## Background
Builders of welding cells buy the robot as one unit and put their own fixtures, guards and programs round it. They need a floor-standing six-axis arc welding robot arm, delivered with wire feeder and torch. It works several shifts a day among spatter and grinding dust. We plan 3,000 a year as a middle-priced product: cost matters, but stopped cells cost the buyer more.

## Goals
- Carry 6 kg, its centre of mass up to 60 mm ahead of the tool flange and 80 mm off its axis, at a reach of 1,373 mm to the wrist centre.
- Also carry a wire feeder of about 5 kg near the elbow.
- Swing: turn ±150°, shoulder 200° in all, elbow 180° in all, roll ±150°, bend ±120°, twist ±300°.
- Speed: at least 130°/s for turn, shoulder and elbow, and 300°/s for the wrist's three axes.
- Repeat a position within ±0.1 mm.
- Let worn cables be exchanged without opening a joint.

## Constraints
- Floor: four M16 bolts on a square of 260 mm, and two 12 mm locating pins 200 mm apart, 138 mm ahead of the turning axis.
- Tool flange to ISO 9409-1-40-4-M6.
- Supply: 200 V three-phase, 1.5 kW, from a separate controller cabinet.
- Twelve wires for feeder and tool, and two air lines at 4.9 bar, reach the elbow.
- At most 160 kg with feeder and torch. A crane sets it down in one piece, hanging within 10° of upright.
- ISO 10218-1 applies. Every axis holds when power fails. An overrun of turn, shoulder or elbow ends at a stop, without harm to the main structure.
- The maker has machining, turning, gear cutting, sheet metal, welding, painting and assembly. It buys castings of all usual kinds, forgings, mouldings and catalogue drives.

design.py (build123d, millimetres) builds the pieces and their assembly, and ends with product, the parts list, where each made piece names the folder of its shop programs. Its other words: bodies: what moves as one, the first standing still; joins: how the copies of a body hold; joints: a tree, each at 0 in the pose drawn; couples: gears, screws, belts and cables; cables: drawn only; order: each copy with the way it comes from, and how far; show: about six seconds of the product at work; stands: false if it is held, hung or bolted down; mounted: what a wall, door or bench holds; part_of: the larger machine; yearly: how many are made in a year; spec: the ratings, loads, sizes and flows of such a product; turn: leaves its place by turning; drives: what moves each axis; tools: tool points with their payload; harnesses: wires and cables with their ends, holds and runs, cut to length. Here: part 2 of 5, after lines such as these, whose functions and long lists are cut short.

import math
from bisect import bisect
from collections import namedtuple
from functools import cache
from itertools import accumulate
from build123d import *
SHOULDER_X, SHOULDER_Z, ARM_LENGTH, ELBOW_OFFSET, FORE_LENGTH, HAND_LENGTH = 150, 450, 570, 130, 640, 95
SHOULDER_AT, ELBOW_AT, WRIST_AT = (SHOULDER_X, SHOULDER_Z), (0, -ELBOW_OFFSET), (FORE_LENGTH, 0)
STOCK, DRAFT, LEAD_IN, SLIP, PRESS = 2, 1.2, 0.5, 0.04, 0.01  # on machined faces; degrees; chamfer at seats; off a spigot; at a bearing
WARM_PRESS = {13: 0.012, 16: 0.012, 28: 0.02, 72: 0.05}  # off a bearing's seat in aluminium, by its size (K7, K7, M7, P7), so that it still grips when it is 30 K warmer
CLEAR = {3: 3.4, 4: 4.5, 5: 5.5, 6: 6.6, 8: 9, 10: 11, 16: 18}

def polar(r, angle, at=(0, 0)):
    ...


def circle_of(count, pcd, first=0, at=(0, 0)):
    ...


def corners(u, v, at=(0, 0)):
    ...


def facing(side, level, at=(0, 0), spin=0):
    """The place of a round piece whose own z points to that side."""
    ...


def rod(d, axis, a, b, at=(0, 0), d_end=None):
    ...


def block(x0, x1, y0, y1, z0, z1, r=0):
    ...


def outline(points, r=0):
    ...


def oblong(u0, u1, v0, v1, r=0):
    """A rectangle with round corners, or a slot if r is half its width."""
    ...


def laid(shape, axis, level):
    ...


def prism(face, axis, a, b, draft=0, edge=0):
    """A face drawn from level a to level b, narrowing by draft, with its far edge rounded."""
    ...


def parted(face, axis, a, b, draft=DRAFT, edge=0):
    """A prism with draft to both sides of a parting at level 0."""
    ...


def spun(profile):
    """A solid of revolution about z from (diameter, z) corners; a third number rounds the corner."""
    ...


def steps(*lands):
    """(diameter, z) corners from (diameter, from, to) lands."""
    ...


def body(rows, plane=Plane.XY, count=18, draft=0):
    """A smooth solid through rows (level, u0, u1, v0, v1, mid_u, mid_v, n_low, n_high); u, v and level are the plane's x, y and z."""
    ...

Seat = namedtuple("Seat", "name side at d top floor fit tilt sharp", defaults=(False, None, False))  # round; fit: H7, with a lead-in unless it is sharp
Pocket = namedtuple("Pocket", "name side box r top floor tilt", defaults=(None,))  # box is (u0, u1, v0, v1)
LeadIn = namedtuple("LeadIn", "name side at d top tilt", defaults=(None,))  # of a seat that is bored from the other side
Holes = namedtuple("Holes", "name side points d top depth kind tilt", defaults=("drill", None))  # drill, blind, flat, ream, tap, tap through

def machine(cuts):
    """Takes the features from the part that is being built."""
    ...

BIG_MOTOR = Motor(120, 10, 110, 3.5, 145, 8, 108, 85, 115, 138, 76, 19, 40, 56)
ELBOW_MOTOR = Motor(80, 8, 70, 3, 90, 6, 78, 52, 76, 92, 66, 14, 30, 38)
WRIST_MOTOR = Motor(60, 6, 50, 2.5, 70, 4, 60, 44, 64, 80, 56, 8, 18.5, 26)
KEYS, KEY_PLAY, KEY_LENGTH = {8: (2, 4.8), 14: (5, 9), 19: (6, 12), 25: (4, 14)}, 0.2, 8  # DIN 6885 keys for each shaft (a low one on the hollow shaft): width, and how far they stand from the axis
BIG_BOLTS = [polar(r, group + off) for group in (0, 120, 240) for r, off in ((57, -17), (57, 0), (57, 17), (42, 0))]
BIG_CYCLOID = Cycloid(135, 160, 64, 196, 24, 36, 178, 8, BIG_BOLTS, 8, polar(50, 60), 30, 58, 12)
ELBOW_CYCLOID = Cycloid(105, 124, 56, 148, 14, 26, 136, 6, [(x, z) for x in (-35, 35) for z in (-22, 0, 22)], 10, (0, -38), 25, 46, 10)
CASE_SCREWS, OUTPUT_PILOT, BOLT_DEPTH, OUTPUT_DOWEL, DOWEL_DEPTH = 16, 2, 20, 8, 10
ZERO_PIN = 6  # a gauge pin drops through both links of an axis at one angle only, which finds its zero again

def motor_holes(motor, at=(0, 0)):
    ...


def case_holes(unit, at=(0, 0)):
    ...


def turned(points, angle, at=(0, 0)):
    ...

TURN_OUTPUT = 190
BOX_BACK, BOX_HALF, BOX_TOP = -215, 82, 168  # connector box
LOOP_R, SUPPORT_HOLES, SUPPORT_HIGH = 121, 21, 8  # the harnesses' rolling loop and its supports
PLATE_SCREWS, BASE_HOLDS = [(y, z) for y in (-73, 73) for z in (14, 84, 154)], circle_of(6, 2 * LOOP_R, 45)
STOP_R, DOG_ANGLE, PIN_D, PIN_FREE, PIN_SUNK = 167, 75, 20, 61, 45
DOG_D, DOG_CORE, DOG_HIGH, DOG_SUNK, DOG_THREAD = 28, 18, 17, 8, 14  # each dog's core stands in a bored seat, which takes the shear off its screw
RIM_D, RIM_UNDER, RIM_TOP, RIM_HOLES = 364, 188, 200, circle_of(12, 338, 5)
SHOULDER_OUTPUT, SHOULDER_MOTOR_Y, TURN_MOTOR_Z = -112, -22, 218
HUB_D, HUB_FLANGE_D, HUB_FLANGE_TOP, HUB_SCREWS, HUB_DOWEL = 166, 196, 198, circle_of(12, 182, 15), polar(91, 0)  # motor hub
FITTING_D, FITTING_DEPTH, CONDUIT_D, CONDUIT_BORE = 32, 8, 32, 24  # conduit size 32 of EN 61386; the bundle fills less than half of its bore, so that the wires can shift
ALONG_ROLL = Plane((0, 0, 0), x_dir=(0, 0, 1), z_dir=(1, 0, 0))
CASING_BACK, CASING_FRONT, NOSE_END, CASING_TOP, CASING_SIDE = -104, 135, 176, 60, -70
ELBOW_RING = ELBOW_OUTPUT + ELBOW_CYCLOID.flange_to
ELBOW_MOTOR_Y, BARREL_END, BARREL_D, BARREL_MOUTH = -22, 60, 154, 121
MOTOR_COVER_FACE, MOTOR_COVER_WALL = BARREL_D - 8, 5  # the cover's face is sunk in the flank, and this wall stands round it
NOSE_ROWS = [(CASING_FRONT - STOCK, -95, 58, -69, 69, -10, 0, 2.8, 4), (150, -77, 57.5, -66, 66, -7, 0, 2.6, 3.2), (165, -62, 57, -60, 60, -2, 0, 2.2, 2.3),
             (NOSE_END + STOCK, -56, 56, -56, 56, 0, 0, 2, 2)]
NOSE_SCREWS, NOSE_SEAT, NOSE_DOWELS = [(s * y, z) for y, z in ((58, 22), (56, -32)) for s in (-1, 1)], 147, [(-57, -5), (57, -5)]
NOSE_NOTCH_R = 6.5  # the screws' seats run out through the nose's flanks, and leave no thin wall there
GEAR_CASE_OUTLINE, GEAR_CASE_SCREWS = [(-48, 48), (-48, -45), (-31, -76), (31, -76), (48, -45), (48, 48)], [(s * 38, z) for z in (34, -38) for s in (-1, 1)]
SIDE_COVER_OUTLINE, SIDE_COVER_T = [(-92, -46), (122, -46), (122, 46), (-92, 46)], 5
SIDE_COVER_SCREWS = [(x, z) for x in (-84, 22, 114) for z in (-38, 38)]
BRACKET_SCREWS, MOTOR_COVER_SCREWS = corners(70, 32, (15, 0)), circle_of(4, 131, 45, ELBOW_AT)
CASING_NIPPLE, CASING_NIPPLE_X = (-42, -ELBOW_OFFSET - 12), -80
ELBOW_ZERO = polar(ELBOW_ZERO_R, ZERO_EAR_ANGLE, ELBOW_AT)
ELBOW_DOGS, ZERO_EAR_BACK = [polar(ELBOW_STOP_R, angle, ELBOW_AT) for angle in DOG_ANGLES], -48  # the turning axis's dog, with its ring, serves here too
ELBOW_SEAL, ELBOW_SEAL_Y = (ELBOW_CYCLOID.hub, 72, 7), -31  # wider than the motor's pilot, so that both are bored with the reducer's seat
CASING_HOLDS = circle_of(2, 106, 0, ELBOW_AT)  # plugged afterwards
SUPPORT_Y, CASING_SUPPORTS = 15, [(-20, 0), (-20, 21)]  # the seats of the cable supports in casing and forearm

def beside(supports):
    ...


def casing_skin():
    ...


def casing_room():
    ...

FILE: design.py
CASING_CUTS = [
    Seat("reducer face", "-Y", ELBOW_AT, BARREL_D + 2, ELBOW_RING - 4, ELBOW_RING),
    Seat("reducer seat", "-Y", ELBOW_AT, ELBOW_CYCLOID.case, ELBOW_RING, -39, fit=True),
    Seat("seal seat", "-Y", ELBOW_AT, ELBOW_SEAL[1], -39, ELBOW_SEAL_Y, fit=True),
    Seat("motor pilot", "-Y", ELBOW_AT, ELBOW_MOTOR.pilot, ELBOW_SEAL_Y, ELBOW_MOTOR_Y + 3, fit=True, sharp=True),
    Holes("clamping holes", "-Y", CASING_HOLDS, 6, -39, 39 + ELBOW_MOTOR_Y + STOCK, "tap through"),
    *[cut for at in ELBOW_DOGS for cut in (Seat("face under the dog's ring", "-Y", at, DOG_D + 6, CASING_SIDE - 3, CASING_SIDE),
                                           Seat("seat of the dog", "-Y", at, DOG_CORE, CASING_SIDE, CASING_SIDE + DOG_SUNK, fit=True))],
    Holes("dogs", "-Y", ELBOW_DOGS, 8, CASING_SIDE + DOG_SUNK, DOG_THREAD, "tap"),
    Holes("zero pin", "-Y", [ELBOW_ZERO], ZERO_PIN, CASING_SIDE - 1, 10, "ream"),
    Holes("reducer screws", "-Y", case_holes(ELBOW_CYCLOID, ELBOW_AT), 6, ELBOW_RING, 15, "tap"),
    Pocket("cover face", "-Y", (-106, 136, -52, 58), 10, CASING_SIDE - 3, CASING_SIDE),
    Holes("cover screws", "-Y", SIDE_COVER_SCREWS, 4, CASING_SIDE, 9, "tap"),
    Pocket("seat of the cable supports", "-Y", (-58, 18, -18, 30), 10, SUPPORT_Y - 3, SUPPORT_Y),
    Holes("support screws", "-Y", beside(CASING_SUPPORTS), 4, SUPPORT_Y, 10, "tap"),
    Seat("motor cover face", "+Y", ELBOW_AT, MOTOR_COVER_FACE, BARREL_END + 10, BARREL_END),
    Holes("motor cover screws", "+Y", MOTOR_COVER_SCREWS, 4, BARREL_END, 9, "tap"),
    Pocket("motor face", "+Y", (-44, 44, -ELBOW_OFFSET - 44, -ELBOW_OFFSET + 44), 10, ELBOW_MOTOR_Y + 3, ELBOW_MOTOR_Y),
    LeadIn("motor pilot", "+Y", ELBOW_AT, ELBOW_MOTOR.pilot, ELBOW_MOTOR_Y),
    Holes("motor screws", "+Y", motor_holes(ELBOW_MOTOR, ELBOW_AT), 6, ELBOW_MOTOR_Y, 10, "tap"),
    Pocket("front face", "+X", (-82, 82, -110, 70), 10, CASING_FRONT + 5, CASING_FRONT),
    Holes("roll housing screws", "+X", NOSE_SCREWS, 6, CASING_FRONT, 15, "tap through"),
    Holes("dowels", "+X", NOSE_DOWELS, 5, CASING_FRONT, 8, "ream"),
    Pocket("bracket pads", "+Z", (-80, 110, -56, 56), 10, CASING_TOP + 3, CASING_TOP),
    Holes("bracket screws", "+Z", BRACKET_SCREWS, 6, CASING_TOP, 14, "tap"),
    Holes("seat of the nipple", "-X", [CASING_NIPPLE], 12, CASING_NIPPLE_X - 4, 4, "flat"),
    Holes("grease outlet", "-X", [CASING_NIPPLE], 5, CASING_NIPPLE_X, 22),
    Holes("nipple", "-X", [CASING_NIPPLE], 6, CASING_NIPPLE_X, 8, "tap"),
]


def make_casing():
    with BuildPart() as casing:
        add(casing_skin())
        add(casing_room(), mode=Mode.SUBTRACT)
        machine(CASING_CUTS)
    return casing.part


COVER_OUT = CASING_SIDE - SIDE_COVER_T
SIDE_COVER_SEAT = COVER_OUT + 0.5
SPOUT_AT, SPOUT_TILT = (66, -100, -7), (0, 0, 15)  # the conduit comes in aslant, from the rear
SPOUT_MOUTH = (Rot(*SPOUT_TILT) * Pos(SPOUT_AT)).position
SPOUT_CENTRE = (SPOUT_MOUTH.X, SPOUT_MOUTH.Z)
SPOUT_SCREWS = circle_of(3, 48, 0, SPOUT_CENTRE)
USER_SOCKET_AT, AIR_OUTLETS = (-62, 12), [(-28, 14), (-28, -12)]


@cache
def casing_cover_casting():
    root = outline([(34, -22), (50, -40), (98, -40), (116, -22), (116, 8), (98, 27), (50, 27), (34, 8)], 3)
    mouth = outline(circle_of(8, 62, 202.5, SPOUT_CENTRE), 3)
    spout = [laid(root.outer_wire(), "Y", COVER_OUT + 1), Rot(*SPOUT_TILT).inverse() * laid(mouth.outer_wire(), "Y", SPOUT_MOUTH.Y - STOCK)]
    with BuildPart() as cover:
        add(prism(outline(SIDE_COVER_OUTLINE, 10), "Y", CASING_SIDE + STOCK, COVER_OUT, 5, edge=1.5))
        add(Solid.make_loft(spout, ruled=True))
        add(prism(oblong(98, 116, 14, 32.5, 9), "Y", COVER_OUT + 1, COVER_OUT - 5, 8))
        add(prism(outline([(48, 8), (99, 44), (109, 44), (109, 8)], 4), "Y", COVER_OUT + 1, COVER_OUT - 2.5, 35))  # wedge from the spout to the front screw
    return cover.part


CASING_COVER_CUTS = [
    Pocket("joint face", "+Y", (-104, 134, -58, 58), 10, CASING_SIDE + 4, CASING_SIDE),
    Holes("spot faces", "-Y", SIDE_COVER_SCREWS, 8, SIDE_COVER_SEAT - 1.5, 1.5, "flat"),
    Holes("screw holes", "-Y", SIDE_COVER_SCREWS, CLEAR[4], COVER_OUT, SIDE_COVER_T),
    Holes("user socket", "-Y", [USER_SOCKET_AT], 20.2, COVER_OUT, SIDE_COVER_T),
    Holes("air outlets", "-Y", AIR_OUTLETS, 10.2, COVER_OUT, SIDE_COVER_T),
    Seat("conduit face", "-Y", SPOUT_CENTRE, 72, SPOUT_MOUTH.Y - 3, SPOUT_MOUTH.Y, tilt=SPOUT_TILT),
    Seat("way of the harness", "-Y", SPOUT_CENTRE, CONDUIT_D + 1, SPOUT_MOUTH.Y, SPOUT_MOUTH.Y + 37, tilt=SPOUT_TILT),
    Holes("flange screws", "-Y", SPOUT_SCREWS, 4, SPOUT_MOUTH.Y, 9, "tap", SPOUT_TILT),
]


def make_casing_cover():
    with BuildPart() as cover:
        add(casing_cover_casting())
        machine(CASING_COVER_CUTS)
    return cover.part


MOTOR_COVER_OUT = [(0, -STOCK), (BARREL_D - 12, -STOCK), (BARREL_D - 13, 4), (120, 4, 2), (110, 16, 12), (0, 18)]
MOTOR_COVER_IN = [(0, -20), (122, -20), (104, 12, 9), (0, 14)]
MOTOR_COVER_CUTS = [
    Seat("joint face", "-Z", (0, 0), BARREL_D, -4, 0),
    Holes("screw holes", "-Z", circle_of(4, 131, 45), CLEAR[4], 0, 4),
]


def make_motor_cover():
    with BuildPart() as cover:
        add(spun(MOTOR_COVER_OUT))
        add(spun(MOTOR_COVER_IN), mode=Mode.SUBTRACT)
        machine(MOTOR_COVER_CUTS)
    return cover.part


# ---------------------------------------------------------------- roll drive but for its outside
ROLL_BEARING, ROLL_OUTPUT, ROLL_FLANGE, ROLL_CASE_D = (60, 90, 13), 165, 147, 70  # crossed roller bearing; the reducer's output and flange faces, and its spigot
BEARING_END, NIP = ROLL_OUTPUT + ROLL_BEARING[2], 0.3  # ring and shaft stop this far short of their faces, so that their screws clamp the bearing's rings
ROLL_RECESS, ROLL_CASE_SCREWS, ROLL_OUTPUT_SCREWS, ROLL_RING_SCREWS = 89, circle_of(8, 79, 22.5), circle_of(6, 45), circle_of(8, 101, 22.5)
ROLL_MODULE, WHEEL_TEETH, PINION_TEETH, GEAR_FROM, GEAR_WIDTH, BACKLASH = 1, 54, 36, 119, 8, 0.06
ROLL_MOTOR_X, ROLL_MOTOR_AT = 108, (0, -ROLL_MODULE * (WHEEL_TEETH + PINION_TEETH) / 2)
HOLLOW_SHAFT, LINER_D, LINER_BORE, LINER_SCREWS = (25, 19), 18.5, 16, [(-37, 0), (37, 0)]
ROLL_GREASE, ROLL_GREASE_Y, GEAR_INLET, GEAR_INLET_X, GEAR_OUTLET, GEAR_OUTLET_Y = (169, 0), -54.5, (0, -62), 158, (140, 8), 66  # to the bearing's groove; to the spur gears, and from them
GEAR_CASE_DOWELS, ROLL_ZERO, ROLL_PIN = [(-35, -54), (35, -54)], polar(48, 232), 4  # the dowels set the spur gears' centres


@cache
def roll_housing_skin():
    return body(NOSE_ROWS, ALONG_ROLL, 8)


@cache
def roll_housing_room():
    return facing("+X", 0) * spun([(0, CASING_FRONT - 20), (82, CASING_FRONT - 20), (82, ROLL_FLANGE - STOCK, 3), *steps((64, ROLL_FLANGE - STOCK, ROLL_OUTPUT + STOCK)),
                                   (82, ROLL_OUTPUT + STOCK, 3), (82, NOSE_END + 18), (0, NOSE_END + 18)])


ROLL_HOUSING_CUTS = [
    Pocket("joint face", "-X", (-82, 82, -108, 70), 10, CASING_FRONT - 4, CASING_FRONT),
    Seat("recess for the reducer's flange", "-X", (0, 0), ROLL_RECESS, CASING_FRONT, ROLL_FLANGE),
    LeadIn("reducer seat", "-X", (0, 0), ROLL_CASE_D, ROLL_FLANGE),
    Holes("reducer screws", "-X", ROLL_CASE_SCREWS, 4, ROLL_FLANGE, 10, "tap"),
    Holes("gear case screws", "-X", GEAR_CASE_SCREWS, 4, CASING_FRONT, 10, "tap"),
    Holes("dowels", "-X", NOSE_DOWELS + GEAR_CASE_DOWELS, 5, CASING_FRONT, 8, "ream"),
    Seat("front face", "+X", (0, 0), 124, NOSE_END + 3, NOSE_END),
    Seat("bearing seat", "+X", (0, 0), ROLL_BEARING[1], NOSE_END, ROLL_OUTPUT, fit=True),
    Seat("relief", "+X", (0, 0), 80, ROLL_OUTPUT, ROLL_OUTPUT - 1.5),
    Seat("reducer seat", "+X", (0, 0), ROLL_CASE_D, ROLL_OUTPUT - 1.5, ROLL_FLANGE - 1, fit=True),
    Holes("ring screws", "+X", ROLL_RING_SCREWS, 4, NOSE_END, 10, "tap"),
    *[Pocket("screw seat", "+X", (*sorted((y - math.copysign(NOSE_NOTCH_R, y), y + math.copysign(2 * NOSE_NOTCH_R, y))), z - NOSE_NOTCH_R, z + NOSE_NOTCH_R), NOSE_NOTCH_R, NOSE_END, NOSE_SEAT)
      for y, z in NOSE_SCREWS],
    Holes("screw holes", "+X", NOSE_SCREWS, CLEAR[6], NOSE_SEAT, NOSE_SEAT - CASING_FRONT),
    Holes("seat of the gears' grease screw", "+X", [GEAR_INLET], 12, NOSE_END, NOSE_END - GEAR_INLET_X, "flat"),
    Holes("way to the gears", "+X", [GEAR_INLET], 5, GEAR_INLET_X, GEAR_INLET_X - CASING_FRONT),
    Holes("its thread", "+X", [GEAR_INLET], 6, GEAR_INLET_X, 8, "tap"),
    Pocket("flat of the grease screw", "-Y", (ROLL_GREASE[0] - 7, NOSE_END + 8, -17, 17), 3, ROLL_GREASE_Y - 8, ROLL_GREASE_Y),
    Holes("spare holes", "-Y", [(ROLL_GREASE[0], z) for z in (-11, 11)], 4, ROLL_GREASE_Y, 5, "tap"),
    Holes("grease inlet", "-Y", [ROLL_GREASE], 6, ROLL_GREASE_Y, 10, "tap through"),
    Holes("grease outlet", "+Y", [GEAR_OUTLET], 5, GEAR_OUTLET_Y + 3, GEAR_OUTLET_Y + 3 - 43),
    Holes("grease plug", "+Y", [GEAR_OUTLET], 6, GEAR_OUTLET_Y + 3, 12, "tap"),
]


def make_roll_housing():
    with BuildPart() as housing:
        add(roll_housing_skin())
        add(roll_housing_room(), mode=Mode.SUBTRACT)
        machine(ROLL_HOUSING_CUTS)
    return housing.part


GEAR_CASE_FLOOR, SHAFT_SEAL, MOTOR_SEAL = 116, (HOLLOW_SHAFT[0], 32, 4), (WRIST_MOTOR.shaft + 3, 17, 4)  # seals on the hollow shaft and in the motor's face shut the gears' grease in
GEAR_ROOM_FILLET = 6  # it leaves a wall between the grease and the ends of the motor's upper screw holes


def gear_case_skin():
    return prism(outline(GEAR_CASE_OUTLINE, 15), "X", CASING_FRONT + STOCK, ROLL_MOTOR_X - STOCK, DRAFT)


@cache
def gear_case_room():
    with BuildPart() as room:
        add(facing("+X", 0) * spun([(0, GEAR_CASE_FLOOR), (61.5, GEAR_CASE_FLOOR, GEAR_ROOM_FILLET), (63, CASING_FRONT + STOCK), (0, CASING_FRONT + STOCK)]))
        add(rod(45.5, "X", CASING_FRONT + STOCK, ROLL_MOTOR_X - STOCK, ROLL_MOTOR_AT, d_end=43.5))
    return room.part


GEAR_CASE_CUTS = [
    Pocket("joint face", "+X", (-60, 60, -88, 60), 10, CASING_FRONT + 4, CASING_FRONT),
    Seat("relief over the reducer's screws", "+X", (0, 0), ROLL_RECESS, CASING_FRONT, CASING_FRONT - 1),
    Seat("seal seat", "+X", (0, 0), SHAFT_SEAL[1], GEAR_CASE_FLOOR, GEAR_CASE_FLOOR - SHAFT_SEAL[2], fit=True),
    Pocket("motor face", "-X", (-60, 60, -88, 60), 10, ROLL_MOTOR_X - 4, ROLL_MOTOR_X),
    Seat("motor pilot", "-X", ROLL_MOTOR_AT, WRIST_MOTOR.pilot, ROLL_MOTOR_X, ROLL_MOTOR_X + 4, fit=True),
    Holes("liner", "-X", [(0, 0)], LINER_D, ROLL_MOTOR_X, GEAR_CASE_FLOOR - ROLL_MOTOR_X),
    Holes("liner screws", "-X", LINER_SCREWS, 4, ROLL_MOTOR_X, 10, "tap"),
    Holes("dowels", "-X", GEAR_CASE_DOWELS, 5, ROLL_MOTOR_X, CASING_FRONT - ROLL_MOTOR_X, "ream"),
    Holes("motor screws", "-X", motor_holes(WRIST_MOTOR, ROLL_MOTOR_AT), 4, ROLL_MOTOR_X, 8, "tap"),
    Holes("screw holes", "-X", GEAR_CASE_SCREWS, CLEAR[4], ROLL_MOTOR_X, CASING_FRONT - ROLL_MOTOR_X),
]


def make_gear_case():
    with BuildPart() as case:
        add(gear_case_skin())
        add(gear_case_room(), mode=Mode.SUBTRACT)
        machine(GEAR_CASE_CUTS)
    return case.part


# ---------------------------------------------------------------- forearm, in the casing's frame
FORE_FLANGE, FORE_FLANGE_D, FORE_FLANGE_T = 195, 104, 10
FORE_R, FORE_HALF, FORK_HALF, FORK_FROM, COVER_PITCH = 44, 52, 36.5, 548, 74
FORE_REAR = FORE_LENGTH - 4 * COVER_PITCH
FORE_SCREWS = [(s * y, t * z) for s in (-1, 1) for y, z in (polar(42, 26), polar(42, 40)) for t in (-1, 1)]
FORE_DOWEL, COVER_SCREW_R = (0, 46), 40.5
BELT_COVER_SCREWS = [(FORE_REAR + k * COVER_PITCH, s * COVER_SCREW_R) for k in range(5) for s in (-1, 1)] + [(FORE_REAR - COVER_SCREW_R, 0), (FORE_LENGTH + COVER_SCREW_R, 0)]
BELT_PITCH, PULLEY_TEETH, BEND_BELT, TWIST_BELT, BELT_WIDTH = 4.5, 20, 558, 387, 6
BEND_MOTOR_X, TWIST_MOTOR_X = (FORE_LENGTH - (belt - PULLEY_TEETH * BELT_PITCH) / 2 for belt in (BEND_BELT, TWIST_BELT))
MOTOR_FACE, MOTOR_PLATE_T, PLATE_SLOTS = 43, 4, (43, 24)
PIVOT_D, PIVOT_FLANGE_D, PIVOT_SEAT, PIVOT_FACE, PIVOT_SCREWS = 63, 74, 43, 47.5, circle_of(8, 68.5, 22.5)
ZERO_SLOT = 2  # half the width of the slots across bend and twist, into which a gauge key drops at zero
NECK_HALF, NECK_HOLES, FORE_SUPPORT = 22, [(x, s * 29) for x in (266, 276) for s in (-1, 1)], (344, 0)
FORE_EARTH = (FORE_SUPPORT[0] - SUPPORT_HOLES, 14)  # on the support's rear bar, kept bare of paint


@cache
def forearm_skin():
    flange = parted(oblong(FORE_FLANGE - 3, FORE_FLANGE + FORE_FLANGE_T + 2, -60, 60), "Y", -56, 56)
    with BuildPart() as skin:
        add(parted(oblong(FORE_REAR - FORE_R - 1, FORE_LENGTH + FORE_R + 1, -FORE_R - 1, FORE_R + 1, FORE_R + 1), "Y", -FORE_HALF - STOCK, FORE_HALF + STOCK, 1))
        add(parted(oblong(FORE_FLANGE + 2, FORE_REAR, -40, 40), "Y", -NECK_HALF, NECK_HALF, 2, edge=3))
        add(parted(oblong(FORE_FLANGE + 2, FORE_REAR - 20, -10, 10), "Y", -46, 46, 2.5, edge=3))
        add(rod(FORE_FLANGE_D, "X", FORE_FLANGE - 5, FORE_FLANGE + 20) & flange)
    return skin.part


@cache
def forearm_room():
    lugs = [BEND_MOTOR_X - PLATE_SLOTS[0], BEND_MOTOR_X + PLATE_SLOTS[0]]
    with BuildPart() as room:
        add(prism(outline([(FORE_REAR - 32, -16), (FORE_REAR - 12, -33), (TWIST_MOTOR_X + 35, -33), (TWIST_MOTOR_X + 35, 33), (FORE_REAR - 12, 33), (FORE_REAR - 32, 16)], 4),
                  "Y", -FORE_HALF - 22, FORE_HALF + 22))
        add([prism(oblong(x - 6, x + 6, min(s * 18, s * 45), max(s * 18, s * 45), 5), "Y", -FORE_HALF + 2, FORE_HALF - 2) for x in lugs for s in (-1, 1)], mode=Mode.SUBTRACT)
        add([block(x - 5, x + 5, SUPPORT_Y - STOCK, SUPPORT_Y + 9, -40, 40, 2) for x, _ in beside([FORE_SUPPORT])], mode=Mode.SUBTRACT)  # bars of the cable support
        add(rod(26, "X", FORE_FLANGE - 28, FORE_REAR - 25))
        add(block(FORE_FLANGE + 20, FORE_REAR - 50, -14, 14, -31, 31, 8))
        add(block(FORK_FROM + STOCK, FORE_LENGTH + 70, -FORK_HALF + STOCK, FORK_HALF - STOCK, -70, 70, 12))
        add(rod(PIVOT_D - 3 * STOCK, "Y", -FORE_HALF - 22, FORE_HALF + 22, WRIST_AT))
        for s in (-1, 1):  # pockets in the cheeks
            add(prism(oblong(FORK_FROM + 2, FORE_LENGTH - 42, -30, 30, 8), "Y", s * (FORK_HALF + 8), s * (FORE_HALF + 22)))
    return room.part


def forearm_side(side, motor_x):
    s = -1 if side == "-Y" else 1
    return [
        Pocket("cover face", side, (FORE_REAR - 56, FORE_LENGTH + 56, -56, 56), 10, s * (FORE_HALF + 4), s * FORE_HALF),
        Pocket("motor plate seat", side, (motor_x - 55, motor_x + 55, -33.5, 33.5), 4, s * FORE_HALF, s * MOTOR_FACE),
        Seat("pivot recess", side, WRIST_AT, PIVOT_FLANGE_D + 0.5, s * FORE_HALF, s * PIVOT_SEAT),
        Seat("pivot seats", side, WRIST_AT, PIVOT_D, PIVOT_SEAT, -PIVOT_SEAT - 1, fit=True) if s > 0 else LeadIn("pivot seat", side, WRIST_AT, PIVOT_D, -PIVOT_SEAT),
        *[Pocket("screw seats", side, (FORE_FLANGE + FORE_FLANGE_T, FORE_FLANGE + FORE_FLANGE_T + 12, min(t * 11, t * 52), max(t * 11, t * 52)), 3, s * 54, s * 26) for t in (-1, 1)],
        Holes("pivot screws", side, turned(PIVOT_SCREWS, 0, WRIST_AT), 3, s * PIVOT_SEAT, PIVOT_SEAT - FORK_HALF, "tap through"),
        Holes("plate screws", side, corners(*PLATE_SLOTS, (motor_x, 0)), 4, s * MOTOR_FACE, 9, "tap"),
        Holes("cover screws", side, BELT_COVER_SCREWS, 4, s * FORE_HALF, 8, "tap"),
        Holes("spare holes", side, NECK_HOLES, 4, s * NECK_HALF, 6, "tap"),
    ]


FOREARM_CUTS = [
    *forearm_side("+Y", BEND_MOTOR_X),
    *forearm_side("-Y", TWIST_MOTOR_X),
    Pocket("seat of the cable support", "-Y", (FORE_SUPPORT[0] - 31, FORE_SUPPORT[0] + 35, -10, 10), 8, SUPPORT_Y - 3, SUPPORT_Y),
    Holes("seat of the earth screw", "-Y", [FORE_EARTH], 11, SUPPORT_Y - 3, 3, "flat"),
    Holes("support screws", "-Y", [*beside([FORE_SUPPORT]), FORE_EARTH], 4, SUPPORT_Y, 9, "tap through"),
    Pocket("fork", "+Z", (FORK_FROM, FORE_LENGTH + 60, -FORK_HALF, FORK_HALF), 11, FORE_R + 2, -FORE_R - 2),
    Pocket("zero slot", "+Z", (FORE_LENGTH - ZERO_SLOT, FORE_LENGTH + ZERO_SLOT, FORK_HALF - 4, FORK_HALF + 7), ZERO_SLOT, FORE_R + 2, FORE_R - 2),
    Seat("flange face", "-X", (0, 0), FORE_FLANGE_D + 6, FORE_FLANGE - 4, FORE_FLANGE),
    Seat("pilot", "-X", (0, 0), 32, FORE_FLANGE, FORE_FLANGE + 4, fit=True),
    Holes("flange screws", "-X", FORE_SCREWS, CLEAR[5], FORE_FLANGE, FORE_FLANGE_T),
    Holes("way of the zero pin", "-X", [ROLL_ZERO], CLEAR[ROLL_PIN], FORE_FLANGE, FORE_FLANGE_T),
    Holes("dowel", "-X", [FORE_DOWEL], 5, FORE_FLANGE, FORE_FLANGE_T + 3, "ream"),
]


def make_forearm():
    with BuildPart() as forearm:
        add(forearm_skin())
        add(forearm_room(), mode=Mode.SUBTRACT)
        machine(FOREARM_CUTS)
    return forearm.part


BELT_COVER_RIM, BELT_COVER_HIGH, BELT_COVER_WALL, BELT_COVER_STOCK = 3, 13, 2.5, 0.5
BELT_COVER_MID = (FORE_REAR + FORE_LENGTH) / 2
BELT_COVER_HOLES = [(x - BELT_COVER_MID, z) for x, z in BELT_COVER_SCREWS]


def stadium(r):
    return oblong(-2 * COVER_PITCH - r, 2 * COVER_PITCH + r, -r, r, r)


@cache
def belt_cover_skin():
    with BuildPart() as skin:
        add(prism(stadium(FORE_R), "Z", -BELT_COVER_STOCK, BELT_COVER_RIM, 5))
        add(prism(stadium(35), "Z", BELT_COVER_RIM, BELT_COVER_HIGH, 10, edge=9))
        fillet(skin.faces().filter_by(Plane.XY).sort_by(Axis.Z)[1].inner_wires()[0].edges(), 0.5)
        add([rod(10.4, "Z", -BELT_COVER_STOCK, BELT_COVER_RIM, at, d_end=9.8) for at in BELT_COVER_HOLES])
    return skin.part


@cache
def belt_cover_room():
    return prism(stadium(33), "Z", -BELT_COVER_STOCK, BELT_COVER_HIGH - BELT_COVER_WALL, 10, edge=6.5)


BELT_COVER_CUTS = [
    Pocket("joint face", "-Z", (-2 * COVER_PITCH - 56, 2 * COVER_PITCH + 56, -56, 56), 10, -2, 0),
    Holes("screw holes", "-Z", BELT_COVER_HOLES, CLEAR[4], 0, BELT_COVER_RIM),
]


def make_belt_cover():
    with BuildPart() as cover:
        add(belt_cover_skin())
        add(belt_cover_room(), mode=Mode.SUBTRACT)
        machine(BELT_COVER_CUTS)
    return cover.part


# ---------------------------------------------------------------- wrist: origin where bend and twist axes cross, x toward the flange
WRIST_R, WRIST_HALF, WRIST_NOSE_D, WRIST_END = 41, FORK_HALF - 1, 76, 68
PIVOT_BEARING, SHAFT_BEARING, SMALL_BEARING, TIP_BEARING = (55, 72, 9), (15, 28, 7), (8, 16, 5), (6, 13, 5)  # 6811, 6902, 688, 686
BEND_SEAL, PIVOT_SHIM, BEVEL_SHIM = (60, PIVOT_BEARING[1], 4), 0.5, 0.3  # each shim is picked from a graded set: the first two preload the wrist's bearings and place it in the fork, the others set the bevels' backlash
BEND_SEAL_SEAT = WRIST_HALF - BEND_SEAL[2]  # outside each bearing a lip seal keeps the grease in and the grit out
PIVOT_END, BEARING_SEAT = BEND_SEAL_SEAT - PIVOT_SHIM - PIVOT_BEARING[2], 25  # the inner faces of the pivots' bearings, and of the bevel shafts' large ones
FLEX_FACE, FLEX_SCREWS, FLEX_DOWELS, SPLINE_SEAT, SPLINE_SCREWS = PIVOT_END - 1, circle_of(6, 21, 30), circle_of(2, 23, 120), 41, circle_of(8, 54)  # size 17 strain wave set

FLEX_D, SPLINE_D, SPLINE_TOP, TIP_SEAT = 44, 60, SPLINE_SEAT + 6, FLEX_FACE - TIP_BEARING[2]
CARTRIDGE_D, CARTRIDGE_SEAT, TWIST_CASE_D, TWIST_CASE, TWIST_OUTPUT, TWIST_SCREWS = 34, 50, 62, (55.5, 76), 82, circle_of(8, 56, 22.5)
BEND_GREASE, BEVEL_GREASE, TWIST_GREASE, TWIST_GREASE_Z = (0, 17), (-6, -12), (53.5, 0), 37.6  # in from above; out below, or through the bend's cap


def in_aluminium(bearing):
    return bearing[1] - WARM_PRESS[bearing[1]]


@cache
def wrist_skin():
    with BuildPart() as nose:
        add(facing("+X", 0) * spun([(0, 0), (66, 0), (70, 36), (WRIST_NOSE_D + 3, 43), (WRIST_NOSE_D + 3, 48), (WRIST_NOSE_D, 50), (WRIST_NOSE_D, WRIST_END + 4), (0, WRIST_END + 4)]))
        add(parted(oblong(-10, WRIST_END + 3, -50, 50), "Y", -WRIST_HALF - STOCK, WRIST_HALF + STOCK), mode=Mode.INTERSECT)
    with BuildPart() as skin:
        add([rod(2 * WRIST_R + 1.5, "Y", 0, s * (WRIST_HALF + STOCK), d_end=2 * WRIST_R) for s in (-1, 1)])
        add(nose.part)
    return skin.part


@cache
def wrist_room():
    with BuildPart() as room:
        add(facing("+Y", 0) * spun([(0, -55), (64, -55), (64, -PIVOT_END - STOCK, 3), (22, -PIVOT_END - STOCK), (22, 6, 4), (0, 6)]))
        add(facing("+X", 0) * spun([(0, 0), *steps((21, 0, CARTRIDGE_SEAT + STOCK)), (56, CARTRIDGE_SEAT + STOCK, 3), (56, WRIST_END + 22), (0, WRIST_END + 22)]))
    return room.part


WRIST_CUTS = [
    *[cut for side, s in (("+Y", 1), ("-Y", -1)) for cut in (
        Pocket("side", side, (-54, WRIST_END + 14, -54, 54), 10, s * (WRIST_HALF + 4), s * WRIST_HALF),
        Seat("bearing seat", side, (0, 0), in_aluminium(PIVOT_BEARING), s * WRIST_HALF, s * PIVOT_END, fit=True),
        Seat("flexspline face" if s > 0 else "relief", side, (0, 0), 66, s * PIVOT_END, s * FLEX_FACE))],
    Seat("seat of the bend shaft's bearing", "+Y", (0, 0), in_aluminium(TIP_BEARING), FLEX_FACE, TIP_SEAT, fit=True),
    Holes("its relief", "+Y", [(0, 0)], 10, TIP_SEAT, 1, "flat"),
    Holes("mouth of the bend's grease way", "+Y", [(0, FLEX_D / 2 - 1)], 5, FLEX_FACE, FLEX_FACE - BEND_GREASE[1], "flat"),
    Pocket("zero slot of the twist", "+Y", (WRIST_END - 8, WRIST_END + 6, -ZERO_SLOT, ZERO_SLOT), ZERO_SLOT, WRIST_HALF, WRIST_HALF - 1.5),
    Holes("flexspline screws", "+Y", FLEX_SCREWS, 4, FLEX_FACE, 7, "tap"),
    Holes("flexspline dowels", "+Y", FLEX_DOWELS, 3, FLEX_FACE, 6, "ream"),
    Seat("way of the first bevel", "-Y", (0, 0), 28, -FLEX_FACE, -2),
    Seat("end face", "+X", (0, 0), WRIST_NOSE_D + 8, WRIST_END + 4, WRIST_END),
    Seat("reducer seat", "+X", (0, 0), TWIST_CASE_D, WRIST_END, CARTRIDGE_SEAT, fit=True),
    Seat("cartridge seat", "+X", (0, 0), CARTRIDGE_D, CARTRIDGE_SEAT, BEARING_SEAT - 1, fit=True),
    Seat("way of the second bevel", "+X", (0, 0), 27, BEARING_SEAT - 1, 4),
    Holes("reducer screws", "+X", TWIST_SCREWS, 3, CARTRIDGE_SEAT, 10, "tap"),
    Pocket("zero slot of the bend", "+Z", (-ZERO_SLOT, ZERO_SLOT, WRIST_HALF - 9, WRIST_HALF + 5), ZERO_SLOT, WRIST_R + 1, WRIST_R - 2),
    Pocket("recess", "+Z", (3, 16, -21, -7), 2, WRIST_R + 1, WRIST_R - 3.5),
    Holes("seat of the grease screw", "+Z", [TWIST_GREASE], 12, TWIST_GREASE_Z + 3, 3, "flat"),
    Holes("grease way of the bend", "+Z", [BEND_GREASE], 5, WRIST_R + 1, WRIST_R + 1 - 18, "blind"),
    Holes("grease plug", "+Z", [BEND_GREASE], 6, WRIST_R + 1, 10, "tap"),
    *[cut for side, s in (("+Z", 1), ("-Z", -1)) for cut in (
        Holes("grease way of the bevels", side, [BEVEL_GREASE], 5, s * (WRIST_R + 1), WRIST_R + 1 - 10),
        Holes("grease plug", side, [BEVEL_GREASE], 6, s * (WRIST_R + 1), 10, "tap"),
        Holes("grease way of the twist", side, [TWIST_GREASE], 6, s * (WRIST_NOSE_D / 2 + 0.5), 8, "tap through"))],
]


def make_wrist_body():
    with BuildPart() as wrist:
        add(wrist_skin())
        add(wrist_room(), mode=Mode.SUBTRACT)
        machine(WRIST_CUTS)
    return wrist.part


# ---------------------------------------------------------------- torch holder: origin on the tool flange, x along its axis, z toward the torch
SENSOR_LENGTH, TORCH_OFFSET, TORCH_D, CLAMP_FROM, CLAMP_TO = 44, 98, 24, 102, 126
HOLDER_SCREWS, HOLDER_FOOT, HOLDER_HALF, PINCH_AT = [(-11, 0), (11, 0)], 12, 20, ((CLAMP_FROM + CLAMP_TO) / 2, TORCH_OFFSET + 19)
HOLDER_DOWELS, INDEX_AT, INDEX_D = [(0, -8), (0, 17)], (0, TORCH_OFFSET - 15.5), 4  # these and the stop face bring a new torch back to the tool point


@cache
def holder_casting():
    foot = SENSOR_LENGTH - STOCK
    side = [(foot, -14), (foot + HOLDER_FOOT + 4, -14), (foot + HOLDER_FOOT + 4, 10), (CLAMP_TO + 2, 54), (CLAMP_TO + 2, TORCH_OFFSET + 26), (CLAMP_FROM - 2, TORCH_OFFSET + 26),
            (CLAMP_FROM - 2, 60), (foot, 24)]
    return parted(outline(side, 4), "Y", -HOLDER_HALF, HOLDER_HALF, 1.5, edge=2)


HOLDER_CUTS = [
    Pocket("foot", "-X", (-32, 32, -26, 36), 10, SENSOR_LENGTH - 3, SENSOR_LENGTH),
    Holes("screw holes", "-X", HOLDER_SCREWS, CLEAR[6], SENSOR_LENGTH, HOLDER_FOOT + 2),
    Seat("stop face", "-X", (0, TORCH_OFFSET), 44, CLAMP_FROM - 3, CLAMP_FROM),
    LeadIn("torch seat", "-X", (0, TORCH_OFFSET), TORCH_D, CLAMP_FROM),
    Holes("dowels", "-X", HOLDER_DOWELS, 5, SENSOR_LENGTH, 8, "ream"),
    Holes("index pin", "-X", [INDEX_AT], INDEX_D, CLAMP_FROM, 6, "ream"),
    Holes("spot faces", "+X", HOLDER_SCREWS, 12, SENSOR_LENGTH + HOLDER_FOOT + 3, 3, "flat"),
    Seat("clamp face", "+X", (0, TORCH_OFFSET), 34, CLAMP_TO + 3, CLAMP_TO),
    Seat("torch seat", "+X", (0, TORCH_OFFSET), TORCH_D, CLAMP_TO, CLAMP_FROM - 3, fit=True),
    Holes("counterbore", "+Y", [PINCH_AT], 9.5, HOLDER_HALF + 1, 9, "flat"),
    Holes("pinch screw", "+Y", [PINCH_AT], CLEAR[5], 12, 11),
    Holes("its thread", "-Y", [PINCH_AT], 5, -HOLDER_HALF, HOLDER_HALF + 1, "tap through"),
    Pocket("slit", "+Z", (CLAMP_FROM - 8, CLAMP_TO + 8, -2, 2), 2, TORCH_OFFSET + 27, TORCH_OFFSET + 10),
]


def make_torch_holder():
    with BuildPart() as holder:
        add(holder_casting())
        machine(HOLDER_CUTS)
    return holder.part


# ---------------------------------------------------------------- turned pieces: lands are (diameter, from, to) along z
Turned = namedtuple("Turned", "outer inner cuts", defaults=((), ()))
BREAK = 0.3  # chamfer at every outside corner, as a lead-in


def chamfered(lands, inward):
    """The corners of a row of lands, with each corner that stands out broken. inward: 1 for an outside, -1 for a bore."""
    points = []
    for k, (d, a, b) in enumerate(lands):
        before, after = (k == 0 or (d - lands[k - 1][0]) * inward > 1), (k == len(lands) - 1 or (d - lands[k + 1][0]) * inward > 1)
        edge = min(BREAK, (b - a) / 3)
        points += [(d - 2 * edge * inward, a), (d, a + edge)] if before else [(d, a)]
        points += [(d, b - edge), (d - 2 * edge * inward, b)] if after else [(d, b)]
    return points


def half_section(piece):
    bore = chamfered(piece.inner, -1) if piece.inner else [(0, piece.outer[0][1]), (0, piece.outer[-1][2])]
    return outline([(d / 2, z) for d, z in chamfered(piece.outer, 1) + bore[::-1]])


def make_turned(piece, hollows=None):
    with BuildPart() as part:
        with BuildSketch(Plane.XZ):
            add(half_section(piece))
        revolve(axis=Axis.Z)
        if hollows:
            add(hollows, mode=Mode.SUBTRACT)
        machine(piece.cuts)
    return part.part


def set_screw_hole(d, z, hub, bore):
    """A key on +x carries each hub's torque; this screw only keeps the hub in its place."""
    return Holes("set screw", "+Y", [(0, z)], d, hub / 2, (hub - bore) / 2 + 1, "tap through")


def key_seat(z):
    wide, high = KEYS[8]
    return Pocket("key seat", "+X", (-wide / 2, wide / 2, z - KEY_LENGTH / 2, z + KEY_LENGTH / 2), wide / 2, high, high - wide)


def keyway(shaft, a, b):
    wide, high = KEYS[shaft]
    return block(0, high + KEY_PLAY, -wide / 2, wide / 2, a, b)


def tooth_half_angle(module, teeth, r):
    """Half of an involute tooth at radius r, in radians; 20 degrees of pressure angle."""
    pitch, involute = module * teeth / 2, lambda a: math.tan(a) - a
    base = pitch * math.cos(math.radians(20))
    return (math.pi * module / 2 - BACKLASH) / (2 * pitch) + involute(math.radians(20)) - involute(math.acos(min(base / r, 1)))


def tooth_gaps(module, teeth, a, b):
    pitch = module * teeth / 2
    radii = [pitch + module * h for h in (-1.25, -0.6, 0.2, 1.1)]
    flank = [Vector(polar(r, 180 / teeth - math.degrees(tooth_half_angle(module, teeth, r)))) for r in radii]
    other = [Vector(p.X, -p.Y) for p in flank]
    gap = Face(Wire([Edge.make_spline(flank), Edge.make_line(flank[-1], other[-1]), Edge.make_spline(other), Edge.make_line(other[0], flank[0])]))
    return [Rot(0, 0, 360 * (k + 0.5) / teeth) * prism(gap, "Z", a, b) for k in range(teeth)]


HUB_BOLT_SEAT, HUB_OUTLET = 204, (0, 63)  # the old grease leaves beside the motor's flange
MOTOR_HUB = Turned(  # carries the head and its motor on the turning reducer
    [(HUB_FLANGE_D, RIM_UNDER, HUB_FLANGE_TOP), (HUB_D - 2 * SLIP, HUB_FLANGE_TOP, TURN_MOTOR_Z)],
    [(BIG_CYCLOID.output, RIM_UNDER, TURN_OUTPUT), (34, TURN_OUTPUT, TURN_MOTOR_Z - 13), (45, TURN_MOTOR_Z - 13, TURN_MOTOR_Z - 4), (BIG_MOTOR.pilot, TURN_MOTOR_Z - 4, TURN_MOTOR_Z)],
    [Holes("counterbores", "+Z", BIG_BOLTS, 14, TURN_MOTOR_Z, TURN_MOTOR_Z - HUB_BOLT_SEAT, "flat"),
     Holes("reducer screws", "+Z", BIG_BOLTS, CLEAR[8], HUB_BOLT_SEAT, HUB_BOLT_SEAT - TURN_OUTPUT),
     Holes("motor screws", "+Z", motor_holes(BIG_MOTOR), 8, TURN_MOTOR_Z, 16, "tap"),
     Holes("grease outlet", "+Z", [HUB_OUTLET], 5, TURN_MOTOR_Z, TURN_MOTOR_Z - TURN_OUTPUT - 3),
     Holes("grease plug", "+Z", [HUB_OUTLET], 6, TURN_MOTOR_Z, 10, "tap"),
     Pocket("grease groove", "-Z", (-4, 4, 8, HUB_OUTLET[1] + 3), 4, TURN_OUTPUT, TURN_OUTPUT + 3),
     Holes("reducer dowel", "-Z", [BIG_CYCLOID.dowel], OUTPUT_DOWEL, TURN_OUTPUT, DOWEL_DEPTH, "ream"),
     Holes("head dowel", "-Z", [HUB_DOWEL], 6, RIM_UNDER, HUB_FLANGE_TOP - RIM_UNDER, "ream"),
     Holes("head screws", "+Z", HUB_SCREWS, CLEAR[6], HUB_FLANGE_TOP, HUB_FLANGE_TOP - RIM_UNDER)])
STOP_PIN = Turned([(PIN_D - SLIP / 2, 0, PIN_SUNK + PIN_FREE)])
DOG_SCREW_SEAT = 5
STOP_DOG = Turned([(DOG_CORE - SLIP / 2, -DOG_SUNK, DOG_HIGH - 2), (DOG_D - 4, DOG_HIGH - 2, DOG_HIGH)], [(CLEAR[8], -DOG_SUNK, DOG_HIGH)],  # carries a ring of polyurethane
                  [Holes("counterbore", "+Z", [(0, 0)], 13.5, DOG_HIGH, DOG_HIGH - DOG_SCREW_SEAT, "flat")])
RING_END, ROLL_SEAL, ROLL_SCREW_SEAT = BEARING_END + 8, (68, 80, 7), 180
ROLL_RING = Turned(
    [(112, NOSE_END + NIP, RING_END)], [(ROLL_BEARING[1], NOSE_END + NIP, BEARING_END), (ROLL_SEAL[1], BEARING_END, RING_END)],
    [Holes("counterbores", "+Z", ROLL_RING_SCREWS, 7.5, RING_END, 4.5, "flat"), Holes("screw holes", "+Z", ROLL_RING_SCREWS, CLEAR[4], RING_END - 4.5, RING_END - 4.5 - NOSE_END),
     Holes("zero pin", "+Z", [ROLL_ZERO], ROLL_PIN, RING_END, 5, "ream")])
# The liner keeps the wires off the reducer's hollow shaft. It is screwed to the gear case, and its tip is borne in the roll shaft
LINER_FROM, LINER_TO, LINER_FLANGE = ROLL_MOTOR_X - 2, ROLL_OUTPUT + 7, (-43, 43, -13, 13, 13)
LINER_OUTSIDE = [(LINER_D - 0.1, ROLL_MOTOR_X), (LINER_D - 1.25, LINER_TO)]
LINER_INSIDE = [(LINER_BORE + 1.4, LINER_FROM), (LINER_BORE + 0.3, LINER_FROM + 1), (LINER_BORE - 0.85, LINER_TO)]
ROLL_SHAFT = Turned(
    [(ROLL_BEARING[0], ROLL_OUTPUT + NIP, BEARING_END), (ROLL_SEAL[0], BEARING_END, RING_END + 1), (FORE_FLANGE_D, RING_END + 1, FORE_FLANGE), (32 - SLIP, FORE_FLANGE, FORE_FLANGE + 3)],
    [(LINER_D - 1, ROLL_OUTPUT + NIP, LINER_TO + 2), (22, LINER_TO + 2, FORE_FLANGE + 3)],
    [Holes("counterbores", "+Z", ROLL_OUTPUT_SCREWS, 9.5, FORE_FLANGE, FORE_FLANGE - ROLL_SCREW_SEAT, "flat"),
     Holes("screw holes", "+Z", ROLL_OUTPUT_SCREWS, CLEAR[5], ROLL_SCREW_SEAT, ROLL_SCREW_SEAT - ROLL_OUTPUT),
     Holes("forearm screws", "+Z", FORE_SCREWS, 5, FORE_FLANGE, FORE_FLANGE - RING_END - 1, "tap through"),
     *[Holes(name, "+Z", [at], d, FORE_FLANGE, FORE_FLANGE - RING_END - 1, "ream") for name, at, d in (("dowel", FORE_DOWEL, 5), ("zero pin", ROLL_ZERO, ROLL_PIN))]])
GEAR_TO = GEAR_FROM + GEAR_WIDTH
WHEEL_SET, PINION_SET = GEAR_TO + 4, GEAR_FROM - 3.5
ROLL_WHEEL = Turned([(ROLL_MODULE * (WHEEL_TEETH + 2), GEAR_FROM, GEAR_TO), (38, GEAR_TO, CASING_FRONT)], [(HOLLOW_SHAFT[0], GEAR_FROM, CASING_FRONT)],
                    [set_screw_hole(4, WHEEL_SET, 38, HOLLOW_SHAFT[0])])
ROLL_PINION = Turned([(20, GEAR_FROM - 7, GEAR_FROM), (ROLL_MODULE * (PINION_TEETH + 2), GEAR_FROM, GEAR_TO)], [(WRIST_MOTOR.shaft, GEAR_FROM - 7, GEAR_TO)],
                     [set_screw_hole(3, PINION_SET, 20, WRIST_MOTOR.shaft)])

# The wrist's round pieces, with z from the wrist's centre
SMALL_SEAT, SHAFT_END, SMALL_SEAL = SPLINE_TOP - 0.5, MOTOR_FACE + WRIST_MOTOR.shaft_end, (10, 16, 4)
SMALL_FACE, LARGE_SEAT = SMALL_SEAT + SMALL_BEARING[2], BEARING_SEAT + SHAFT_BEARING[2]
PIVOT_OUTSIDE = [(PIVOT_BEARING[0] - SLIP / 2, PIVOT_END, BEND_SEAL_SEAT), (BEND_SEAL[0], BEND_SEAL_SEAT, FORK_HALF), (PIVOT_D - SLIP, FORK_HALF, PIVOT_SEAT),
                 (PIVOT_FLANGE_D, PIVOT_SEAT, PIVOT_FACE)]  # slides into its bearing, where retaining compound holds it
PIVOT_HOLES = [Holes("screw holes", "+Z", PIVOT_SCREWS, CLEAR[3], PIVOT_FACE, PIVOT_FACE - PIVOT_SEAT),
               Holes("jacking threads", "+Z", turned(PIVOT_SCREWS[::4], 22.5), 3, PIVOT_FACE, PIVOT_FACE - PIVOT_SEAT, "tap through")]
SEAL_SEAT = LARGE_SEAT + 2 + SMALL_SEAL[2]


def bevel_bores(mouth, large, small):
    """The seats of a bevel shaft's two bearings, with those diameters, and of the seal between them."""
    return [(large, mouth, LARGE_SEAT), (23, LARGE_SEAT, LARGE_SEAT + 2), (SMALL_SEAL[1], LARGE_SEAT + 2, SEAL_SEAT), (13.5, SEAL_SEAT, SMALL_SEAT), (small, SMALL_SEAT, SMALL_FACE)]


TWIST_PIVOT = Turned([*PIVOT_OUTSIDE, (26, PIVOT_FACE, SMALL_FACE)], bevel_bores(PIVOT_END, SHAFT_BEARING[1] - PRESS, SMALL_BEARING[1] - PRESS), PIVOT_HOLES)
CAP_FACE, CAP_TOP, CAP_OUTLET = SPLINE_TOP + 2.5, SMALL_FACE + 0.8, (19, 0)
BEND_PIVOT = Turned([*PIVOT_OUTSIDE, (SPLINE_D + 2.6, PIVOT_FACE, CAP_FACE)], [(FLEX_D + 3, PIVOT_END, SPLINE_SEAT), (SPLINE_D, SPLINE_SEAT, CAP_FACE)],
                    [*PIVOT_HOLES, Holes("spline screws", "+Z", SPLINE_SCREWS, 3, SPLINE_SEAT, 4.5, "tap")])
CAP_FROM = SMALL_SEAT - SMALL_SEAL[2]
BEND_CAP = Turned([(22, CAP_FROM, SPLINE_TOP), (SPLINE_D - SLIP, SPLINE_TOP, CAP_FACE), (47, CAP_FACE, CAP_TOP)], [(in_aluminium(SMALL_BEARING), CAP_FROM, SMALL_FACE), (13.5, SMALL_FACE, CAP_TOP)],
                  [Holes("screw holes", "+Z", SPLINE_SCREWS, CLEAR[3], CAP_FACE, CAP_FACE - SPLINE_TOP), Holes("grease outlet", "+Z", [CAP_OUTLET], 5, CAP_TOP, CAP_TOP - SPLINE_TOP, "tap through")])
CARTRIDGE = Turned([(CARTRIDGE_D - SLIP, BEARING_SEAT, CARTRIDGE_SEAT), (TWIST_CASE_D - SLIP, CARTRIDGE_SEAT, TWIST_CASE[0])],
                   [*bevel_bores(BEARING_SEAT, in_aluminium(SHAFT_BEARING), in_aluminium(SMALL_BEARING)), (30, SMALL_FACE, TWIST_CASE[0])],
                   [Holes("screw holes", "+Z", TWIST_SCREWS, CLEAR[3], TWIST_CASE[0], TWIST_CASE[0] - CARTRIDGE_SEAT),
                    *[Holes("grease way", side, [TWIST_GREASE[::-1]], 2.5, s * TWIST_CASE_D / 2, 16.5) for side, s in (("+Y", 1), ("-Y", -1))]])
BEVEL_BACK, BEVEL_SET, BEVEL_KEY, BEND_WAVE_SET, END_SET = 21, 17.5, 16, 36, SHAFT_END - 4.6  # END_SET: key and set screw of the pulleys and of the twist's wave generator
BEVEL_SHAFT = Turned([(8, 9, BEVEL_BACK + BEVEL_SHIM), (18, BEVEL_BACK + BEVEL_SHIM, BEARING_SEAT), (SHAFT_BEARING[0] + PRESS, BEARING_SEAT, LARGE_SEAT),
                      (SMALL_SEAL[0], LARGE_SEAT, SMALL_SEAT), (8, SMALL_SEAT, SHAFT_END)], (), [key_seat(BEVEL_KEY), key_seat(END_SET)])
TIP_SHOULDER = FLEX_FACE + 1  # the cap's bearing alone places the bend shaft; its tip slides in the other, 1 mm either way
BEND_SHAFT = Turned([(TIP_BEARING[0] - PRESS, TIP_SEAT, TIP_SHOULDER), (8, TIP_SHOULDER, CAP_FROM - 0.5), (SMALL_SEAL[0], CAP_FROM - 0.5, SMALL_SEAT), (8, SMALL_SEAT, SHAFT_END)], (),
                    [key_seat(BEND_WAVE_SET), key_seat(END_SET)])  # runs in a bearing at each side of the wave generator
TOOL_HOLES, TOOL_DOWEL, FLANGE_SCREWS, FLANGE_DOWEL, FLANGE_WEB = circle_of(4, 40, 45), (0, 20), circle_of(6, 16.5), (0, -17), TWIST_OUTPUT + 2.8  # a thin web, so that a tool's spigot enters 6.2 over the screw heads
TOOL_FLANGE = Turned(  # ISO 9409-1-40-4-M6
    [(50 - 0.03, TWIST_OUTPUT - 1, HAND_LENGTH)], (),
    [Seat("pilot", "-Z", (0, 0), 46, TWIST_OUTPUT - 1, TWIST_OUTPUT, fit=True), Holes("reducer dowel", "-Z", [FLANGE_DOWEL], 4, TWIST_OUTPUT, 5, "ream"),
     Seat("register", "+Z", (0, 0), 25, HAND_LENGTH, FLANGE_WEB, fit=True),
     Holes("screw holes", "+Z", FLANGE_SCREWS, CLEAR[4], FLANGE_WEB, 4), Holes("tool screws", "+Z", TOOL_HOLES, 6, HAND_LENGTH, 10, "tap"),
     Holes("dowel", "+Z", [TOOL_DOWEL], 6, HAND_LENGTH, 7, "ream"), Pocket("zero slot", "+X", (-ZERO_SLOT, ZERO_SLOT, TWIST_OUTPUT - 6, TWIST_OUTPUT + 7), ZERO_SLOT, 26, 23.8)])


def make_stop_pin():
    return make_turned(STOP_PIN)


def make_stop_dog():
    return make_turned(STOP_DOG)


def make_motor_hub():
    return make_turned(MOTOR_HUB)


def make_roll_ring():
    return make_turned(ROLL_RING)


def make_roll_shaft():
    return make_turned(ROLL_SHAFT)


def liner_skin():
    return prism(oblong(*LINER_FLANGE), "Z", LINER_FROM, ROLL_MOTOR_X, DRAFT) + spun([(0, ROLL_MOTOR_X), *LINER_OUTSIDE, (0, LINER_TO)])


def liner_holes():
    return [spun([(0, LINER_FROM), *LINER_INSIDE, (0, LINER_TO)]), *(rod(CLEAR[4], "Z", LINER_FROM, ROLL_MOTOR_X, at) for at in LINER_SCREWS)]


def make_liner():
    with BuildPart() as liner:
        add(liner_skin())
        add(liner_holes(), mode=Mode.SUBTRACT)
    return liner.part


def make_roll_wheel():
    return make_turned(ROLL_WHEEL, [*tooth_gaps(ROLL_MODULE, WHEEL_TEETH, GEAR_FROM, GEAR_TO), keyway(HOLLOW_SHAFT[0], GEAR_FROM, CASING_FRONT)])


def make_roll_pinion():
    return make_turned(ROLL_PINION, [*tooth_gaps(ROLL_MODULE, PINION_TEETH, GEAR_FROM, GEAR_TO), keyway(WRIST_MOTOR.shaft, GEAR_FROM - 7, GEAR_TO)])


def make_twist_pivot():
    return make_turned(TWIST_PIVOT)


def make_bend_pivot():
    return make_turned(BEND_PIVOT)


def make_bend_cap():
    return make_turned(BEND_CAP)


def make_cartridge():
    return make_turned(CARTRIDGE)


def make_bevel_shaft():
    return make_turned(BEVEL_SHAFT)


def make_bend_shaft():
    return make_turned(BEND_SHAFT)


def make_tool_flange():
    return make_turned(TOOL_FLANGE)


# ---------------------------------------------------------------- sheet pieces and the battery board
CONNECTOR_T, CONNECTOR_PLATE = 4, (-BOX_HALF + 2, BOX_HALF - 2, 4, BOX_TOP - 4)
POWER_AT, SIGNAL_AT, USER_INLET_AT, AIR_INLETS = (-40, 108), (40, 118), (0, 135), [(0, 104), (0, 82)]
SOCKET_HALF, POWER_HOLES, SIGNAL_HOLES, CUTOUT_INSET = 16, 41.5, 35, 7  # shells of two sizes, so that the controller's cables can't be swapped
BOARD_AT, BOARD_SIZE, BOARD_HOLES, BOARD_T, SPACER = (-28, 44), (60, 42), corners(26, 17), 1.6, 8
BATTERY_AT, BATTERY_HOLES, EARTH_AT = (36, 44), [(36, 22), (36, 66)], (12, 68)
SOCKET_SCREWS = corners(SOCKET_HALF, POWER_HOLES, POWER_AT) + corners(SOCKET_HALF, SIGNAL_HOLES, SIGNAL_AT)
CONNECTOR_TAPS = {3: turned(BOARD_HOLES, 0, BOARD_AT) + BATTERY_HOLES, 4: SOCKET_SCREWS, 5: [EARTH_AT]}


def make_connector_plate():
    with BuildPart() as plate:
        with BuildSketch():
            add(oblong(*CONNECTOR_PLATE, 6))
            for at, holes in ((POWER_AT, POWER_HOLES), (SIGNAL_AT, SIGNAL_HOLES)):
                with Locations(at):
                    RectangleRounded(2 * SOCKET_HALF, 2 * (holes - CUTOUT_INSET), 3, mode=Mode.SUBTRACT)
            for d, points in {CLEAR[5]: PLATE_SCREWS, 20.3: [USER_INLET_AT], 10.3: AIR_INLETS, **CONNECTOR_TAPS}.items():
                with Locations(*points):
                    Circle(d / 2, mode=Mode.SUBTRACT)
        extrude(amount=CONNECTOR_T)
    return plate.part


MOTOR_PLATE = [(x * s, z * s) for s in (1, -1) for x, z in ((52, -32), (52, -15), (32, -15), (32, 15), (52, 15), (52, 32))]  # notched for the wires
MOTOR_PLATE_BORE, TENSION = WRIST_MOTOR.pilot + 0.4, 3  # the slots let the motor slide, to take its belt over the flanges and to tension it


def make_motor_plate():
    with BuildPart() as plate:
        with BuildSketch():
            add(outline(MOTOR_PLATE, 3))
            Circle(MOTOR_PLATE_BORE / 2, mode=Mode.SUBTRACT)
            with Locations(*corners(*PLATE_SLOTS)):
                SlotCenterToCenter(2 * TENSION, CLEAR[4], mode=Mode.SUBTRACT)
            with Locations(*motor_holes(WRIST_MOTOR)):
                Circle(2, mode=Mode.SUBTRACT)
        extrude(amount=MOTOR_PLATE_T)
    return plate.part


SUPPORT_T, SUPPORT_WIDTH, SUPPORT_BRIDGE, SUPPORT_END = 1.5, 12, 12, 27  # a bridge for cable ties


def make_cable_support():
    t, top = SUPPORT_T, SUPPORT_HIGH + SUPPORT_T
    half = [(SUPPORT_BRIDGE, top), (SUPPORT_BRIDGE, t), (SUPPORT_END, t), (SUPPORT_END, 0), (SUPPORT_BRIDGE - t, 0), (SUPPORT_BRIDGE - t, SUPPORT_HIGH)]
    with BuildPart() as support:
        with BuildSketch(Plane.XZ) as side:
            add(outline(half + [(-x, z) for x, z in half[::-1]]))
            fillet([v for v in side.vertices() if (round(abs(v.X), 2), round(v.Y, 2)) in (half[0], half[4])], 2 * t)
            fillet([v for v in side.vertices() if (round(abs(v.X), 2), round(v.Y, 2)) in (half[1], half[5])], t)
        extrude(amount=SUPPORT_WIDTH / 2, both=True)
        add([rod(CLEAR[4], "Z", 0, t, (s * SUPPORT_HOLES, 0)) for s in (-1, 1)], mode=Mode.SUBTRACT)
    return support.part


BRACKET_T, BRACKET_BEND_R, BRACKET_BACK, BRACKET_FOOT, BRACKET_SIDES = 5, 5, CASING_BACK - 10, -22, (-72, 96)
BRACKET_FRONT = [(150, BRACKET_SIDES[0]), (159, -25), (105, BRACKET_SIDES[1])]  # from here to the tab's end it is just under 300 long, which the tumbler takes
FEEDER_SCREWS = [(34, -52), (34, 12), (-90, 60), (-90, 82)]
BRACKET_SPARE = [(-10, -60), (60, -60), (120, -60)]
BRACKET_TAB, BRACKET_TAB_END = (2, 22), BRACKET_BACK - 27  # bent back from the edge of the leg
